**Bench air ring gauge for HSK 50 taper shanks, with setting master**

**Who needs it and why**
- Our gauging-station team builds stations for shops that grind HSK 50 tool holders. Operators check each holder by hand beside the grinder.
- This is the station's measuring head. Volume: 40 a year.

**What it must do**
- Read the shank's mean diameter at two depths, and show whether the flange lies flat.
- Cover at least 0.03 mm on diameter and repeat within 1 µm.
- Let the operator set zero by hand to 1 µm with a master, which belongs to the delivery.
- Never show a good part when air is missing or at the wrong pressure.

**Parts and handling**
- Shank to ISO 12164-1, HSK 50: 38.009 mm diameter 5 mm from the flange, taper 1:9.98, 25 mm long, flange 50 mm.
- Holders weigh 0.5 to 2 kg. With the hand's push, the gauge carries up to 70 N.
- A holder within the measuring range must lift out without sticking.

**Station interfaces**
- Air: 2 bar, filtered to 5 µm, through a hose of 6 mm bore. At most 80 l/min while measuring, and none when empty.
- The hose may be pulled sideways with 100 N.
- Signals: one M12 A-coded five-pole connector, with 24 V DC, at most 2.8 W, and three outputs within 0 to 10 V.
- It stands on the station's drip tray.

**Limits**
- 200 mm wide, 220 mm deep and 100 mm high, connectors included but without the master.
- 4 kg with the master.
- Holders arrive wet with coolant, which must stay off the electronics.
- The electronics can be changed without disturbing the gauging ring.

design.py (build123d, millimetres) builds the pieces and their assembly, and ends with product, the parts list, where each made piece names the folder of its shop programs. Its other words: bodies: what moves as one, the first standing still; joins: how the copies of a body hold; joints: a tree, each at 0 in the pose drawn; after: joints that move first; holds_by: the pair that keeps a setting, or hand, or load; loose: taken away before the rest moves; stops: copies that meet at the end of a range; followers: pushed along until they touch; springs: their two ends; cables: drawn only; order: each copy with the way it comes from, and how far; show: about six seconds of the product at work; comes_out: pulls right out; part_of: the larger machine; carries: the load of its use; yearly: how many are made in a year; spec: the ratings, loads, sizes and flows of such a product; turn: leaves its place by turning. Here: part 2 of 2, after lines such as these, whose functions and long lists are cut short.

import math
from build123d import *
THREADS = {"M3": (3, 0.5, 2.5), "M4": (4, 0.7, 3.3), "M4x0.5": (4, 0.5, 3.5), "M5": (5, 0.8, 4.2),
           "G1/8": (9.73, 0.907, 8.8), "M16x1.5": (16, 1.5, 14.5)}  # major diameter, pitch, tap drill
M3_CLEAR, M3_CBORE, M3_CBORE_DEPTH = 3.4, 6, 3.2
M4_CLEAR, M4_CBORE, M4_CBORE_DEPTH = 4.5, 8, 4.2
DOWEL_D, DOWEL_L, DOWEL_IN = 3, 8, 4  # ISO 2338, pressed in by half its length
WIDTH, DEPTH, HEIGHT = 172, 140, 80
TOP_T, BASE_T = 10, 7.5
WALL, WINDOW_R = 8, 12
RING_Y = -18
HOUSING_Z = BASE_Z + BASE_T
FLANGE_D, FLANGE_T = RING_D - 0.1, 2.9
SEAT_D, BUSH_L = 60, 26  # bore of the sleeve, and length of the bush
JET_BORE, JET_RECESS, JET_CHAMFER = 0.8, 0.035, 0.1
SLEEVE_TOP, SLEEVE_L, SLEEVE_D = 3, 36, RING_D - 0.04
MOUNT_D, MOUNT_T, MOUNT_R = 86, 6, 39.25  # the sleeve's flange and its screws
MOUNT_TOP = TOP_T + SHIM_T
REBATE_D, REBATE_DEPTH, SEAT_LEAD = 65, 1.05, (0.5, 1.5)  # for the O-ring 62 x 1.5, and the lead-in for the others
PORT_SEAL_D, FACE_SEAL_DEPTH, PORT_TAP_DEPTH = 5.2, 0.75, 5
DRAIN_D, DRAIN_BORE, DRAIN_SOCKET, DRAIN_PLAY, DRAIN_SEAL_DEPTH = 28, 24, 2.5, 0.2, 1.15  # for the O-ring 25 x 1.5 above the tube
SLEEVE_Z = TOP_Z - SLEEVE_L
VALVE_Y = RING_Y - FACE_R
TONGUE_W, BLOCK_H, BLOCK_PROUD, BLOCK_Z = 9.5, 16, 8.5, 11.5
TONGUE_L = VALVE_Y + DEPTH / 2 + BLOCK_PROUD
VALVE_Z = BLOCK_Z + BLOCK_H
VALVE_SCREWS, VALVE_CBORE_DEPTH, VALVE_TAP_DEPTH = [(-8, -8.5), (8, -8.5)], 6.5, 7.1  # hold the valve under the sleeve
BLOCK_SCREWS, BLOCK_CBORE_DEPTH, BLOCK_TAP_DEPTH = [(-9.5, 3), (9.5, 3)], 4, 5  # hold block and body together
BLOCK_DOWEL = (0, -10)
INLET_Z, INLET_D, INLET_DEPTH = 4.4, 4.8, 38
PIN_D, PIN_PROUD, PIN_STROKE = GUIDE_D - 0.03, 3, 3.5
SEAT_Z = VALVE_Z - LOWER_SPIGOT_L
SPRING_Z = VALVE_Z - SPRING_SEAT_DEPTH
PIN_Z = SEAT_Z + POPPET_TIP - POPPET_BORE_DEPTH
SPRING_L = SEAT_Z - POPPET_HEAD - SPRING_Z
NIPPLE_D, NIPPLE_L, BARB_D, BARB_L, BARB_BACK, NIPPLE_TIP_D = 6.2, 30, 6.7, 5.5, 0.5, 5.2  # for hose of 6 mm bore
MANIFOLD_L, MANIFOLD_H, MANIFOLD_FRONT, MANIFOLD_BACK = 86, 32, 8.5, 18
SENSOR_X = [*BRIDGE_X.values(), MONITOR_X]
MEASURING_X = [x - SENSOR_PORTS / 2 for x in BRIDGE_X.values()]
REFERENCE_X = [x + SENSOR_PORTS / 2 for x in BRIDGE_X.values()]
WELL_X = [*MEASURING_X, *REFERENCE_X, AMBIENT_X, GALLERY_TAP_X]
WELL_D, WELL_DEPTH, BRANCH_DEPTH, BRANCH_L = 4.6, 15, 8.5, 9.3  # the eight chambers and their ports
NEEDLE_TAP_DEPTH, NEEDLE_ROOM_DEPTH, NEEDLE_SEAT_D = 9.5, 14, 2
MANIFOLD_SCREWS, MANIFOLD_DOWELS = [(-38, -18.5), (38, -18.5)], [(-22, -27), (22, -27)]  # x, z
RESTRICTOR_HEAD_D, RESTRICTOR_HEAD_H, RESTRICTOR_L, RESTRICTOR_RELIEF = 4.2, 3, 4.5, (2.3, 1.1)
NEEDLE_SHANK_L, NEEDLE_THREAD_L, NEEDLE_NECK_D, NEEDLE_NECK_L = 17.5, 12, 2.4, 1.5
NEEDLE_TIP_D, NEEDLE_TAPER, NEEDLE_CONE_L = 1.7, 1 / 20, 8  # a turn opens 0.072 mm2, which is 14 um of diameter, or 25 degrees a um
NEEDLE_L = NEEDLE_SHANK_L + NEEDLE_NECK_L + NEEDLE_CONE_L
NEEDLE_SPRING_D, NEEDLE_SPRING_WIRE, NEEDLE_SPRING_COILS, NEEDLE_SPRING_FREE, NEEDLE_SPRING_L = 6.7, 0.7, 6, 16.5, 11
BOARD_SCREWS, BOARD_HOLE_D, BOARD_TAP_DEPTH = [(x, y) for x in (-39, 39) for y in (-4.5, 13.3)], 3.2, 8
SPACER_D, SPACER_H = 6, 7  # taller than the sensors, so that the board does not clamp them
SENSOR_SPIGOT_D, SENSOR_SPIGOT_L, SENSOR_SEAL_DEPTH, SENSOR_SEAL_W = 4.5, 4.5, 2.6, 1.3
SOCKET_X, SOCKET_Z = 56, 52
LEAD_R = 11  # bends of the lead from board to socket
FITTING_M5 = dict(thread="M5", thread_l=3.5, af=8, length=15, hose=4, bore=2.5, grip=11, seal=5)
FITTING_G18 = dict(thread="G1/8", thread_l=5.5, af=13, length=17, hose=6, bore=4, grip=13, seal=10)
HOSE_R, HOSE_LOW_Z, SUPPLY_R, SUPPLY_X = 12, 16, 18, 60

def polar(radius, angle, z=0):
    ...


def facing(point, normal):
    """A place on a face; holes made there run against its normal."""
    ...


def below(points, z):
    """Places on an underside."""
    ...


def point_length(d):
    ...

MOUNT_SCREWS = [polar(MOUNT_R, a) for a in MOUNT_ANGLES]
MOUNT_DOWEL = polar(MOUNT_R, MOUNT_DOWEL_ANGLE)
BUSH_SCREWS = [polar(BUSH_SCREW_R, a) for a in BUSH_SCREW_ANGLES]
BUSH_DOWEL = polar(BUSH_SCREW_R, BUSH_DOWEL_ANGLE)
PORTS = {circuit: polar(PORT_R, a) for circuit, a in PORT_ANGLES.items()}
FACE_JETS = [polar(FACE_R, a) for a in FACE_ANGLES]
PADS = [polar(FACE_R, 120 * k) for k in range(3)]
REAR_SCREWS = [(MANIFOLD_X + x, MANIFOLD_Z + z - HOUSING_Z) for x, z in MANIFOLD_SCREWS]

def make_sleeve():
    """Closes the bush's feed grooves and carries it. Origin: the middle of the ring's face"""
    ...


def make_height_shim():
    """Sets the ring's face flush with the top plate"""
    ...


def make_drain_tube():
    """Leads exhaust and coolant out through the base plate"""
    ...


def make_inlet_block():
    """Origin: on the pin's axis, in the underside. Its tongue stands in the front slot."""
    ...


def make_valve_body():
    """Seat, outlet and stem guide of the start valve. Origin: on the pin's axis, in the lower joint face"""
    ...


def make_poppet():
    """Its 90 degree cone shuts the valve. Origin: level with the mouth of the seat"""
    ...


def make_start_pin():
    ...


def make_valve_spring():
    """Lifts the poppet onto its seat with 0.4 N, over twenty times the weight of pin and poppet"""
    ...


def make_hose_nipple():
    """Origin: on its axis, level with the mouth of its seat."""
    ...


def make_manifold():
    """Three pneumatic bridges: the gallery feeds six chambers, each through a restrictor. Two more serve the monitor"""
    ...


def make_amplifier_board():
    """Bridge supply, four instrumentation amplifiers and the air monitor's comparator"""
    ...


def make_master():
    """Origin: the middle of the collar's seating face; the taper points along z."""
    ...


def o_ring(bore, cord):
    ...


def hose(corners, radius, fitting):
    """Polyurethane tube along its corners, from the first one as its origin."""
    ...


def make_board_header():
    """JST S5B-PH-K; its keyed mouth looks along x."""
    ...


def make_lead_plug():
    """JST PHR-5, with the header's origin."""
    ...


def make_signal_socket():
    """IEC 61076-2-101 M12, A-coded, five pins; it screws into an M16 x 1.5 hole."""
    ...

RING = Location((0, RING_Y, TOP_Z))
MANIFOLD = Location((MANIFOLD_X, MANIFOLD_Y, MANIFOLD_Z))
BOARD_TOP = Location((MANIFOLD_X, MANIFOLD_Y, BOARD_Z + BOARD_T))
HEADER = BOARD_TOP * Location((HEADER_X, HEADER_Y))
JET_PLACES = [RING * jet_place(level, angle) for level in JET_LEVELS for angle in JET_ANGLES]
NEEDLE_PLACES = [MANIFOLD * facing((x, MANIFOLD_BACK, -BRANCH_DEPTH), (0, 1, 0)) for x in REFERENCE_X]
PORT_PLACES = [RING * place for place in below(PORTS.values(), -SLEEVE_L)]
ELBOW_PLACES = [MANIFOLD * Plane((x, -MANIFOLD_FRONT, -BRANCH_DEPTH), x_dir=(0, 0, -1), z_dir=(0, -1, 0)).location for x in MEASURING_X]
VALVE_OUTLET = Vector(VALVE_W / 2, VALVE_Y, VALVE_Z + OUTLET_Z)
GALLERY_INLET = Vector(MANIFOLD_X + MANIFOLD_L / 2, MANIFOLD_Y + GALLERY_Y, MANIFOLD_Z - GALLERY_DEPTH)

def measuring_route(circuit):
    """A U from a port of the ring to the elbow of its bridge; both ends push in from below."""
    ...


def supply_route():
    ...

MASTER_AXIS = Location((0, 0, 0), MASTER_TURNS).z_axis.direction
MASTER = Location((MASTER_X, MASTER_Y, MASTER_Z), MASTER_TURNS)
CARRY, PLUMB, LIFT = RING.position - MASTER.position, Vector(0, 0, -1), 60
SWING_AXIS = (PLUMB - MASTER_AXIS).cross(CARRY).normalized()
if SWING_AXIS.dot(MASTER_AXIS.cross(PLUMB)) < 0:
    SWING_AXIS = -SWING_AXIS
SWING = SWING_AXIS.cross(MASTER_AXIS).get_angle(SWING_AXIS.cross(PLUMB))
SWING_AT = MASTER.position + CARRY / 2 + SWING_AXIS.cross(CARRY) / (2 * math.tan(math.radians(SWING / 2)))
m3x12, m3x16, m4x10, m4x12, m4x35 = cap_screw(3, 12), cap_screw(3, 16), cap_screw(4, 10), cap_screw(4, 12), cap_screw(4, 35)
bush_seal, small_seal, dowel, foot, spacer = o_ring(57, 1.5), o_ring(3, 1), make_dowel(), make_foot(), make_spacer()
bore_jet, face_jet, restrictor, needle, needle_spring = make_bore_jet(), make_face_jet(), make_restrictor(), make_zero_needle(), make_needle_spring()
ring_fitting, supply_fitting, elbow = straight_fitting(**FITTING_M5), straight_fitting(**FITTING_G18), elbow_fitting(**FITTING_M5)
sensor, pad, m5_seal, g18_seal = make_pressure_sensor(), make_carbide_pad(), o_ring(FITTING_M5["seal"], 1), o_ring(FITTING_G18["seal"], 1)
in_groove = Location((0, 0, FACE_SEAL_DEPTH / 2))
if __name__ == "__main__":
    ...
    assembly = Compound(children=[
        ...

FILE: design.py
        RING * Location((0, 0, -(FLANGE_T + SLEEVE_TOP + REBATE_DEPTH) / 2)) * o_ring(62, 1.5),  # Flange O-ring-1
        *[RING * Location((x, y, -BUSH_L - FACE_SEAL_DEPTH / 2)) * small_seal for x, y, _ in PORTS.values()],  # Port O-ring
        RING * make_sleeve(),  # Sleeve-1
        RING * Location((*BUSH_DOWEL[:2], -BUSH_L - DOWEL_IN)) * dowel,  # Ring dowel-1
        RING * Location((*MOUNT_DOWEL[:2], -TOP_T - DOWEL_IN)) * dowel,  # Ring dowel-2
        *[RING * place * m3x12 for place in below(BUSH_SCREWS, M3_CBORE_DEPTH - SLEEVE_L)],  # Bush screw
        RING * Location((0, 0, -MOUNT_TOP)) * make_height_shim(),  # Height shim-1
        RING * Location((0, 0, FACE_SEAL_DEPTH / 2 - MOUNT_TOP)) * o_ring(70, 1),  # Sleeve O-ring-1
        *[RING * place * m4x12 for place in below(MOUNT_SCREWS, -MOUNT_TOP - MOUNT_T)],  # Sleeve screw
        *[place * ring_fitting for place in PORT_PLACES],  # Ring fitting
        Location((0, RING_Y, HOUSING_Z - DRAIN_SOCKET)) * make_drain_tube(),  # Drain tube-1
        Location((0, RING_Y, SLEEVE_Z + DRAIN_SOCKET - DRAIN_SEAL_DEPTH / 2)) * o_ring(25, 1.5),  # Drain O-ring-1
        Location((0, VALVE_Y, BLOCK_Z)) * make_inlet_block(),  # Inlet block-1
        facing((0, VALVE_Y - TONGUE_L, BLOCK_Z + INLET_Z), (0, -1, 0)) * make_hose_nipple(),  # Hose nipple-1
        Location((0, VALVE_Y, VALVE_Z)) * make_valve_body(),  # Valve body-1
        Location((0, VALVE_Y, SPRING_Z)) * make_valve_spring(),  # Valve spring-1
        Location((0, VALVE_Y, SEAT_Z)) * make_poppet(),  # Poppet-1
        Location((0, VALVE_Y, PIN_Z)) * make_start_pin(),  # Start pin-1
        Location((0, VALVE_Y, SEAT_Z - FACE_SEAL_DEPTH / 2)) * o_ring(9, 1),  # Valve O-ring-1
        Location((0, VALVE_Y, SLEEVE_Z + FACE_SEAL_DEPTH / 2)) * o_ring(8, 1),  # Spigot O-ring-1
        Location((0, VALVE_Y, VALVE_Z - DOWEL_IN)) * Location(BLOCK_DOWEL) * dowel,  # Block dowel-1
        *[Location((0, VALVE_Y)) * place * m3x16 for place in below(BLOCK_SCREWS, BLOCK_Z + BLOCK_CBORE_DEPTH)],  # Block screw
        *[Location((0, VALVE_Y)) * place * m4x35 for place in below(VALVE_SCREWS, BLOCK_Z + VALVE_CBORE_DEPTH)],  # Valve screw
        *[facing(port, (1, 0, 0)) * supply_fitting for port in (VALVE_OUTLET, GALLERY_INLET)],  # Supply fitting
        Location(supply_route()[0]) * hose(supply_route(), SUPPLY_R, FITTING_G18),  # Supply hose-1
        MANIFOLD * make_manifold(),  # Manifold-1
        *[MANIFOLD * Location((x, 0, -WELL_DEPTH)) * restrictor for x in MEASURING_X + REFERENCE_X],  # Restrictor
        *[place * Location((0, 0, NEEDLE_SPRING_L)) * needle for place in NEEDLE_PLACES],  # Zero needle
        *[place * needle_spring for place in NEEDLE_PLACES],  # Needle spring
        *[place * elbow for place in ELBOW_PLACES],  # Elbow fitting
        *[place * in_groove * m5_seal for place in PORT_PLACES + ELBOW_PLACES],  # Fitting O-ring
        *[facing(port, (1, 0, 0)) * in_groove * g18_seal for port in (VALVE_OUTLET, GALLERY_INLET)],  # Supply O-ring
        Location(measuring_route("A")[0]) * hose(measuring_route("A"), HOSE_R, FITTING_M5),  # Hose A-1
        Location(measuring_route("B")[0]) * hose(measuring_route("B"), HOSE_R, FITTING_M5),  # Hose B-1
        Location(measuring_route("C")[0]) * hose(measuring_route("C"), HOSE_R, FITTING_M5),  # Hose C-1
        *[MANIFOLD * facing((x, MANIFOLD_BACK - DOWEL_IN, z), (0, 1, 0)) * dowel for x, z in MANIFOLD_DOWELS],  # Manifold dowel
        *[facing((x, DEPTH / 2 - M4_CBORE_DEPTH, HOUSING_Z + z), (0, 1, 0)) * m4x10 for x, z in REAR_SCREWS],  # Manifold screw
        *[MANIFOLD * Location((x, 0)) * sensor for x in SENSOR_X],  # Pressure sensor
        *[MANIFOLD * Location((x, 0, -SENSOR_SEAL_DEPTH)) * small_seal for x in WELL_X],  # Sensor O-ring
        MANIFOLD * Location((0, 0, SPACER_H)) * make_amplifier_board(),  # Amplifier board-1
        *[MANIFOLD * Location(p) * spacer for p in BOARD_SCREWS],  # Board spacer
        *[BOARD_TOP * Location(p) * m3x16 for p in BOARD_SCREWS],  # Board screw
        HEADER * make_board_header(),  # Board header-1
        HEADER * make_lead_plug(),  # Lead plug-1
        facing((SOCKET_X, DEPTH / 2, SOCKET_Z), (0, 1, 0)) * make_signal_socket(),  # Signal socket-1
        MASTER * make_master(),  # Master-1
        *[MASTER * Location(p) * pad for p in PADS],  # Carbide pad
    ])


def copies(name, count):
    return [f"{name}-{k + 1}" for k in range(count)]


def made(folder, material, finish, **more):
    return {"folder": folder, "material": material, "finish": finish, **more}


def thread(name, male, start, end):
    return {"male": male, "d": THREADS[name][0], "pitch": THREADS[name][1], "from": start, "to": end}


def fitting_entry(name, sizes, grams):
    return {"bought": name, "material": "brass", "finish": "nickel", "grams": grams,
            "threads": [thread(sizes["thread"], True, [0, 0, 0], [0, 0, -sizes["thread_l"]])]}


def hose_entry(name, sizes):
    return {"bought": name, "material": "TPU", "finish": "black plastic", "tube": sizes["hose"]}


def put(names, way, travel):
    return {"put": names, "from": list(way), "travel": travel}


def with_seal(group, fitting, seal, way):
    return {"group": group, "steps": [{"put": [fitting]}, put([seal], way, 8)]}


def lead_bend(start, heading, toward, angle):
    """Points and directions along a bend of the lead, up to but without its end."""
    ahead, aside = Vector(heading), Vector(toward).normalized()
    return [["gauge", start + (ahead * sin + aside * (1 - cos)) * LEAD_R, ahead * cos + aside * sin]
            for cos, sin, _ in (polar(1, turned) for turned in range(0, angle, 30))]


ALUMINIUM, BLUE = "aluminium 6061-T6", "#0a10d8 anodised aluminium"
ABOVE, BELOW, FRONT, REAR, LEFT, RIGHT = (0, 0, 1), (0, 0, -1), (0, -1, 0), (0, 1, 0), (-1, 0, 0), (1, 0, 0)
NIPPLE_MOUTH = [0, VALVE_Y - TONGUE_L - NIPPLE_L + 1, BLOCK_Z + INLET_Z]
JET_MOUTHS = [(JET_PLACES[0] * Location((0, 0, 0.5))).position, (JET_PLACES[4] * Location((0, 0, 0.5))).position,
              (RING * Location((*FACE_JETS[0][:2], -0.5))).position]
# As drawn, a needle leaves 0.5 mm2 open, as much as four jets at their middle gap. It turns from shut until it is right out.
NEEDLE_PITCH = THREADS["M4x0.5"][1]
NEEDLE_IN_SEAT = NEEDLE_L - NEEDLE_SPRING_L - NEEDLE_ROOM_DEPTH + point_length(NEEDLE_SEAT_D)
NEEDLE_RUN = (NEEDLE_SEAT_D - NEEDLE_TIP_D) / NEEDLE_TAPER - NEEDLE_IN_SEAT
NEEDLE_SHUT, NEEDLE_OFF = (round(360 * run / NEEDLE_PITCH) for run in (-NEEDLE_RUN, NEEDLE_L - NEEDLE_SPRING_L + 0.5))
PLUG_TAIL = (HEADER * Location((8.25, 0, 2.4))).position
# The lead turns to the front and comes back to the socket in a slanted half loop, so that its plug reaches the open underside
LEAD_DROP = PLUG_TAIL.Z - SOCKET_Z
LEAD_OUT = Vector(SOCKET_X + math.sqrt((2 * LEAD_R) ** 2 - LEAD_DROP ** 2), PLUG_TAIL.Y - LEAD_R, PLUG_TAIL.Z)
LEAD_BACK = Vector(SOCKET_X, LEAD_OUT.Y, SOCKET_Z)

product = {
    "name": "Bench air ring gauge for HSK 50 tapers, with setting master",
    "yearly": 40,
    "part_of": "air gauging station, whose filter, 2 bar precision regulator and readout stand outside",
    "pieces": {
        "Housing": made("housing", ALUMINIUM, BLUE),
        "Top plate": made("top_plate", ALUMINIUM, BLUE),
        "Base plate": made("base_plate", ALUMINIUM, BLUE),
        "Gauge bush": made("gauge_bush", "case-hardening steel 16MnCr5", "ground steel"),
        "Bore jet": made("bore_jet", "stainless steel 303", "stainless steel"),
        "Face jet": made("face_jet", "stainless steel 303", "stainless steel"),
        "Sleeve": made("sleeve", ALUMINIUM, "anodised aluminium"),
        "Height shim": made("height_shim", "stainless steel 304", "stainless steel"),
        "Drain tube": made("drain_tube", "acetal (POM)", "white plastic"),
        "Inlet block": made("inlet_block", ALUMINIUM, "#585858 anodised aluminium"),
        "Valve body": made("valve_body", "brass C360", "nickel"),
        "Poppet": made("poppet", "acetal (POM)", "white plastic"),
        "Start pin": made("start_pin", "stainless steel 420", "stainless steel"),
        "Valve spring": made("valve_spring", "stainless steel 304", "stainless steel"),
        "Hose nipple": made("hose_nipple", "stainless steel 303", "stainless steel"),
        "Manifold": made("manifold", ALUMINIUM, "anodised aluminium", threads=[
            *[thread("M3", False, [x, 0, -WELL_DEPTH], [x, 0, -WELL_DEPTH - 5.5]) for x in MEASURING_X + REFERENCE_X],
            *[thread("M4x0.5", False, [x, MANIFOLD_BACK, -BRANCH_DEPTH], [x, MANIFOLD_BACK - NEEDLE_TAP_DEPTH, -BRANCH_DEPTH]) for x in REFERENCE_X]]),
        "Restrictor": made("restrictor", "brass C360", "brass", threads=[thread("M3", True, [0, 0, -RESTRICTOR_RELIEF[1]], [0, 0, -RESTRICTOR_L])]),
        "Zero needle": made("zero_needle", "stainless steel 303", "stainless steel", threads=[
            thread("M4x0.5", True, [0, 0, NEEDLE_THREAD_L - NEEDLE_SHANK_L], [0, 0, -NEEDLE_SHANK_L])]),
        "Needle spring": made("needle_spring", "stainless steel 304", "stainless steel"),
        "Amplifier board": made("amplifier_board", "FR4", "green"),
        "Master": made("master", "tool steel O1", "ground steel"),
        "Carbide pad": {"bought": "tungsten carbide blank 3 x 3.2, ground to 3 with the collar", "material": "tungsten carbide", "finish": "steel", "grams": 0.3},
        "Corner screw": {"bought": "ISO4762 M4x12", "finish": "zinc steel"},
        "Base screw": {"bought": "ISO4762 M4x10"},
        "Sleeve screw": {"bought": "ISO4762 M4x12"},
        "Bush screw": {"bought": "ISO4762 M3x12"},
        "Valve screw": {"bought": "ISO4762 M4x35"},
        "Manifold screw": {"bought": "ISO4762 M4x10"},
        "Block screw": {"bought": "ISO4762 M3x16"},
        "Board screw": {"bought": "ISO4762 M3x16"},
        "Plate dowel": {"bought": "ISO2338 3x8"},
        "Ring dowel": {"bought": "ISO2338 3x8"},
        "Block dowel": {"bought": "ISO2338 3x8"},
        "Manifold dowel": {"bought": "ISO2338 3x8"},
        "Foot": {"bought": "FOOT 12x3"},
        "Bush O-ring": {"bought": "ORING 57x1.5", "material": "rubber NBR"},
        "Flange O-ring": {"bought": "ORING 62x1.5", "material": "rubber NBR"},
        "Port O-ring": {"bought": "ORING 3x1", "material": "rubber NBR"},
        "Sensor O-ring": {"bought": "ORING 3x1", "material": "rubber NBR"},
        "Valve O-ring": {"bought": "ORING 9x1", "material": "rubber NBR"},
        "Spigot O-ring": {"bought": "ORING 8x1", "material": "rubber NBR"},
        "Sleeve O-ring": {"bought": "ORING 70x1", "material": "rubber NBR"},
        "Drain O-ring": {"bought": "ORING 25x1.5", "material": "rubber NBR"},
        "Fitting O-ring": {"bought": "ORING 5x1", "material": "rubber NBR"},
        "Supply O-ring": {"bought": "ORING 10x1", "material": "rubber NBR"},
        "Ring fitting": fitting_entry("push-in fitting M5 for 4 mm tube, 10 bar", FITTING_M5, 3),
        "Elbow fitting": fitting_entry("push-in swivel elbow M5 for 4 mm tube, 10 bar", FITTING_M5, 4),
        "Supply fitting": fitting_entry("push-in fitting G1/8 for 6 mm tube, 10 bar", FITTING_G18, 9),
        "Hose A": hose_entry("polyurethane hose 4 x 2.5, 10 bar", FITTING_M5),
        "Hose B": hose_entry("polyurethane hose 4 x 2.5, 10 bar", FITTING_M5),
        "Hose C": hose_entry("polyurethane hose 4 x 2.5, 10 bar", FITTING_M5),
        "Supply hose": hose_entry("polyurethane hose 6 x 4, 10 bar", FITTING_G18),
        "Pressure sensor": {"bought": "differential pressure sensor 200 kPa, proof 800 kPa, piezoresistive bridge 5 kohm, 80 mV at 12 V, manifold mount",
                            "material": "PBT-GF30", "finish": "black plastic", "grams": 2},
        "Board spacer": {"bought": "round spacer 6 x 3.2 x 7", "material": "brass", "finish": "nickel", "grams": 1},
        "Board header": {"bought": "JST S5B-PH-K header, 5 pins, 2 A", "material": "PA6", "finish": "white plastic", "grams": 0.4},
        "Lead plug": {"bought": "JST PHR-5 plug, 5 crimp contacts, 2 A", "material": "PA6", "finish": "white plastic", "grams": 0.3},
        "Signal socket": {"bought": "M12 panel connector, A-coded, 5 pins, 60 V 4 A, with leads", "material": "brass", "finish": "nickel", "grams": 18,
                          "threads": [thread("M16x1.5", True, [0, 0, 0], [0, 0, -WALL])]},
    },
    "bodies": {"gauge": ["Housing-1"], "master": ["Master-1", *copies("Carbide pad", 3)], "start pin": ["Start pin-1", "Poppet-1"],
               **{f"needle {c}": [f"Zero needle-{k}"] for k, c in enumerate("ABC", 1)}},
    "joins": [
        *[[jet, "Gauge bush-1", "glue"] for jet in copies("Bore jet", 8) + copies("Face jet", 3)],
        *[[name, "Master-1", "glue"] for name in copies("Carbide pad", 3)],
        *[[name, "Manifold-1", "glue"] for name in copies("Restrictor", 6)],  # thread sealant, so that no air passes an orifice by
        *[[name, "Base plate-1", "glue"] for name in copies("Foot", 4)],
        *[[f"Plate dowel-{k}", piece, "press"] for k, piece in enumerate(["Housing-1"] * 2 + ["Base plate-1"] * 2, 1)],
        ["Ring dowel-1", "Sleeve-1", "press"], ["Ring dowel-2", "Top plate-1", "press"], ["Block dowel-1", "Inlet block-1", "press"],
        *[[name, "Manifold-1", "press"] for name in copies("Manifold dowel", 2)],
        ["Hose nipple-1", "Inlet block-1", "glue"], ["Start pin-1", "Poppet-1", "press"],
        *[[f"Hose {c}-1", f"{end} fitting-{k}", "press"] for k, c in enumerate("ABC", 1) for end in ("Ring", "Elbow")],
        *[["Supply hose-1", name, "press"] for name in copies("Supply fitting", 2)],
        ["Lead plug-1", "Board header-1", "press"],
        *[[name, "Amplifier board-1", "solder"] for name in [*copies("Pressure sensor", 4), "Board header-1"]],
    ],
    "joints": [
        # The master is free in the hand
        {"name": "load", "type": "turn-slide", "on": "gauge", "moves": "master", "at": SWING_AT, "axis": ABOVE, "about": SWING_AXIS,
         "range": {"slide": [0, LIFT], "turn": [0, SWING]}, "after": {"load.slide": LIFT}, "loose": True, "holds_by": "hand"},
        {"name": "start valve", "type": "slide", "on": "gauge", "moves": "start pin", "at": [0, VALVE_Y, SLEEVE_Z], "axis": BELOW,
         "range": [0, PIN_STROKE]},
        *[{"name": f"zero {c}", "type": "screw", "on": "gauge", "moves": f"needle {c}", "at": place.position, "axis": REAR,
           "pitch": NEEDLE_PITCH, "range": [NEEDLE_SHUT, NEEDLE_OFF], "holds_by": [f"Needle spring-{k}", f"Zero needle-{k}"], "comes_out": True}
          for k, (c, place) in enumerate(zip("ABC", NEEDLE_PLACES), 1)],
    ],
    "stops": [{"joint": "start valve", "at": 0, "between": ["Poppet-1", "Valve body-1"]},
              {"joint": "start valve", "at": PIN_STROKE, "between": ["Poppet-1", "Inlet block-1"]},
              *[{"joint": f"zero {c}", "at": NEEDLE_SHUT, "between": [f"Zero needle-{k}", "Manifold-1"]} for k, c in enumerate("ABC", 1)]],
    "followers": [{"joint": "start valve", "between": ["Start pin-1", "Master-1"], "toward": -1}],
    "springs": [{"copy": "Valve spring-1", "from": ["gauge", [0, VALVE_Y, SPRING_Z]], "to": ["start pin", [0, VALVE_Y, SPRING_Z + SPRING_L]]},
                *[{"copy": f"Needle spring-{k}", "from": ["gauge", place.position], "to": [f"needle {c}", place.position + Vector(REAR) * NEEDLE_SPRING_L]}
                  for k, (c, place) in enumerate(zip("ABC", NEEDLE_PLACES), 1)]],
    # 24 V DC, 115 mA at most, from the readout: socket pins 1 (+) and 3 (0 V), through the lead to the board's fuse and polarity diode.
    # 12 V, 110 mA at most, from the board's regulator: four sensor bridges, four amplifiers and the comparator. 5 V, 2 mA: the amplifiers' zero.
    # Outputs A, B and C, 1.5 to 8.5 V, return through the same lead to socket pins 2, 4 and 5. There is no motor, brake or stop button.
    # Unless the gallery stands at 1.7 to 2.0 bar, the comparator holds all three under 1.1 V: no part, part not down, no air or wrong pressure.
    "cables": [{"d": 3, "finish": "grey plastic", "through": [
        ["gauge", PLUG_TAIL, RIGHT], *lead_bend(LEAD_OUT + Vector(-LEAD_R, LEAD_R), RIGHT, FRONT, 90),
        *lead_bend(LEAD_OUT, FRONT, LEAD_BACK - LEAD_OUT, 180), ["gauge", LEAD_BACK, REAR], ["gauge", [SOCKET_X, DEPTH / 2 - WALL, SOCKET_Z], REAR]]}],
    "order": [
        *[with_seal(f"port {k}", f"Ring fitting-{k}", f"Fitting O-ring-{k}", ABOVE) for k in (1, 2, 3)],
        *[with_seal(f"elbow {k}", f"Elbow fitting-{k}", f"Fitting O-ring-{k + 3}", REAR) for k in (1, 2, 3)],
        *[with_seal(f"supply {k}", f"Supply fitting-{k}", f"Supply O-ring-{k}", LEFT) for k in (1, 2)],
        # Each jet has been ground to suit its own seat, and is pushed home on its shoulder with retaining compound
        {"group": "bush", "steps": [
            {"put": ["Gauge bush-1"]},
            *[put([name], place.z_axis.direction, 20) for name, place in zip(copies("Bore jet", 8), JET_PLACES)],
            put(copies("Face jet", 3), ABOVE, 10),
            *[put([name], BELOW, 25) for name in copies("Bush O-ring", 3)]]},
        {"group": "ring", "steps": [
            {"put": ["Sleeve-1"]},
            put(["Ring dowel-1", "Flange O-ring-1", *copies("Port O-ring", 3)], ABOVE, 35),
            put(["@bush"], ABOVE, 30),
            put(copies("Bush screw", 3), BELOW, 20),
            *[put([f"@port {k}"], BELOW, 10) for k in (1, 2, 3)]]},
        {"group": "head", "steps": [
            {"put": ["Top plate-1"]},
            put(["Ring dowel-2"], BELOW, 10),
            put(["Height shim-1"], BELOW, 10),
            put(["Sleeve O-ring-1"], BELOW, 10),
            put(["@ring"], BELOW, 20),
            put(copies("Sleeve screw", 4), BELOW, 45)]},
        {"group": "board", "steps": [{"put": ["Amplifier board-1"]}, put(["Board header-1"], ABOVE, 10)]},
        *[{"group": f"sensor {k}", "steps": [{"put": [f"Pressure sensor-{k}"]}, put([f"Sensor O-ring-{n}" for n in rings], BELOW, 5)]}
          for k, rings in enumerate([(1, 4), (2, 5), (3, 6), (7, 8)], 1)],
        *[{"group": f"needle {k}", "steps": [{"put": [f"Zero needle-{k}"]}, put([f"Needle spring-{k}"], FRONT, 30)]} for k in (1, 2, 3)],
        # The sensors find their places in the manifold first. They are soldered last, when the board is screwed down over their pins
        {"group": "converter", "steps": [
            {"put": ["Manifold-1"]},
            put(copies("Restrictor", 6), ABOVE, 25),
            put(copies("Manifold dowel", 2), REAR, 15),
            *[put([f"@elbow {k}"], FRONT, 10) for k in (1, 2, 3)],
            put(["@supply 2"], RIGHT, 10),
            *[put([f"@sensor {k}"], ABOVE, 10) for k in (1, 2, 3, 4)],
            put(copies("Board spacer", 4), ABOVE, 10),
            put(["@board"], ABOVE, 15),
            put(copies("Board screw", 4), ABOVE, 20)]},
        {"group": "stem", "steps": [{"put": ["Poppet-1"]}, put(["Start pin-1"], ABOVE, 10)]},
        {"group": "valve", "steps": [
            {"put": ["Inlet block-1"]},
            put(["Hose nipple-1"], FRONT, 12),
            put(["Valve spring-1", "Valve O-ring-1", "Block dowel-1"], ABOVE, 20),
            put(["@stem"], ABOVE, 15),
            put(["Valve body-1"], ABOVE, 65),
            put(["Spigot O-ring-1"], ABOVE, 42),
            put(copies("Block screw", 2), BELOW, 25),
            put(["@supply 1"], RIGHT, 10)]},
        {"group": "base", "steps": [
            {"put": ["Base plate-1"]},
            put(["Plate dowel-3", "Plate dowel-4", "Drain tube-1"], ABOVE, 10),
            put(copies("Foot", 4), BELOW, 5)]},
        {"put": ["Housing-1"]},
        put(["Plate dowel-1", "Plate dowel-2"], ABOVE, 10),
        put(["Signal socket-1"], REAR, 15),
        put(["@head"], ABOVE, 50),
        put(copies("Corner screw", 4), ABOVE, 20),
        put(["@valve"], BELOW, 85),
        put(copies("Valve screw", 2), BELOW, 55),
        {"put": ["@converter"], "path": [[0, -DOWEL_IN - 0.3, 0], [0, 0, -70]]},
        put(copies("Manifold screw", 2), REAR, 20),
        *[put([f"@needle {k}"], REAR, 30) for k in (1, 2, 3)],
        {"put": ["Lead plug-1"], "path": [[8, 0, 0], [0, 0, -70]]},
        {"put": ["Supply hose-1"], "path": [[14, 0, 0], [0, 0, -45]]},
        put(["Hose A-1", "Hose B-1", "Hose C-1"], BELOW, 45),
        put(["Drain O-ring-1"], BELOW, 45),
        put(["@base"], BELOW, 50),
        put(copies("Base screw", 4), BELOW, 20),
        # The pads go in between hardening and grinding, so the master comes to the bench as one finished piece
        {"group": "master", "steps": [{"put": ["Master-1"]}, put(copies("Carbide pad", 3), MASTER_AXIS, 30)]},
        put(["@master"], ABOVE, 100),
    ],
    "show": [
        {"move": {"load.slide": LIFT}, "seconds": 0.7},
        {"move": {"load.turn": SWING}, "seconds": 1.1},
        {"move": {"load.slide": PIN_PROUD}, "seconds": 0.9},
        {"move": {"load.slide": 0}, "seconds": 0.5},
        {"move": {"zero A": 720, "zero B": -720, "zero C": 720}, "seconds": 0.6},
        {"move": {"zero A": 0, "zero B": 0, "zero C": 0}, "seconds": 0.6},
        {"move": {"load.slide": PIN_PROUD}, "seconds": 0.3},
        {"move": {"load.slide": LIFT}, "seconds": 0.6},
        {"move": {"load.turn": 0}, "seconds": 0.9},
        {"move": {"load.slide": 0}, "seconds": 0.5},
    ],
    "carries": [{"on": ["Gauge bush-1"], "newtons": 70}],  # a 2 kg tool holder, pressed home by hand
    "spec": {
        "grams": 3500,
        "volts": 24, "watts": 2.8,
        "loads": [{"on": "Hose nipple-1", "newtons": 100, "way": RIGHT, "at": NIPPLE_MOUTH}, {"in": "Manifold-1", "bar": 2}],
        "flows": [{"of": "air", "bar": 2, "in": NIPPLE_MOUTH, "out": mouth, "open": {"start valve": PIN_PROUD}, "shut": {"start valve": 0},
                   "bore": JET_BORE} for mouth in JET_MOUTHS],
    },
}
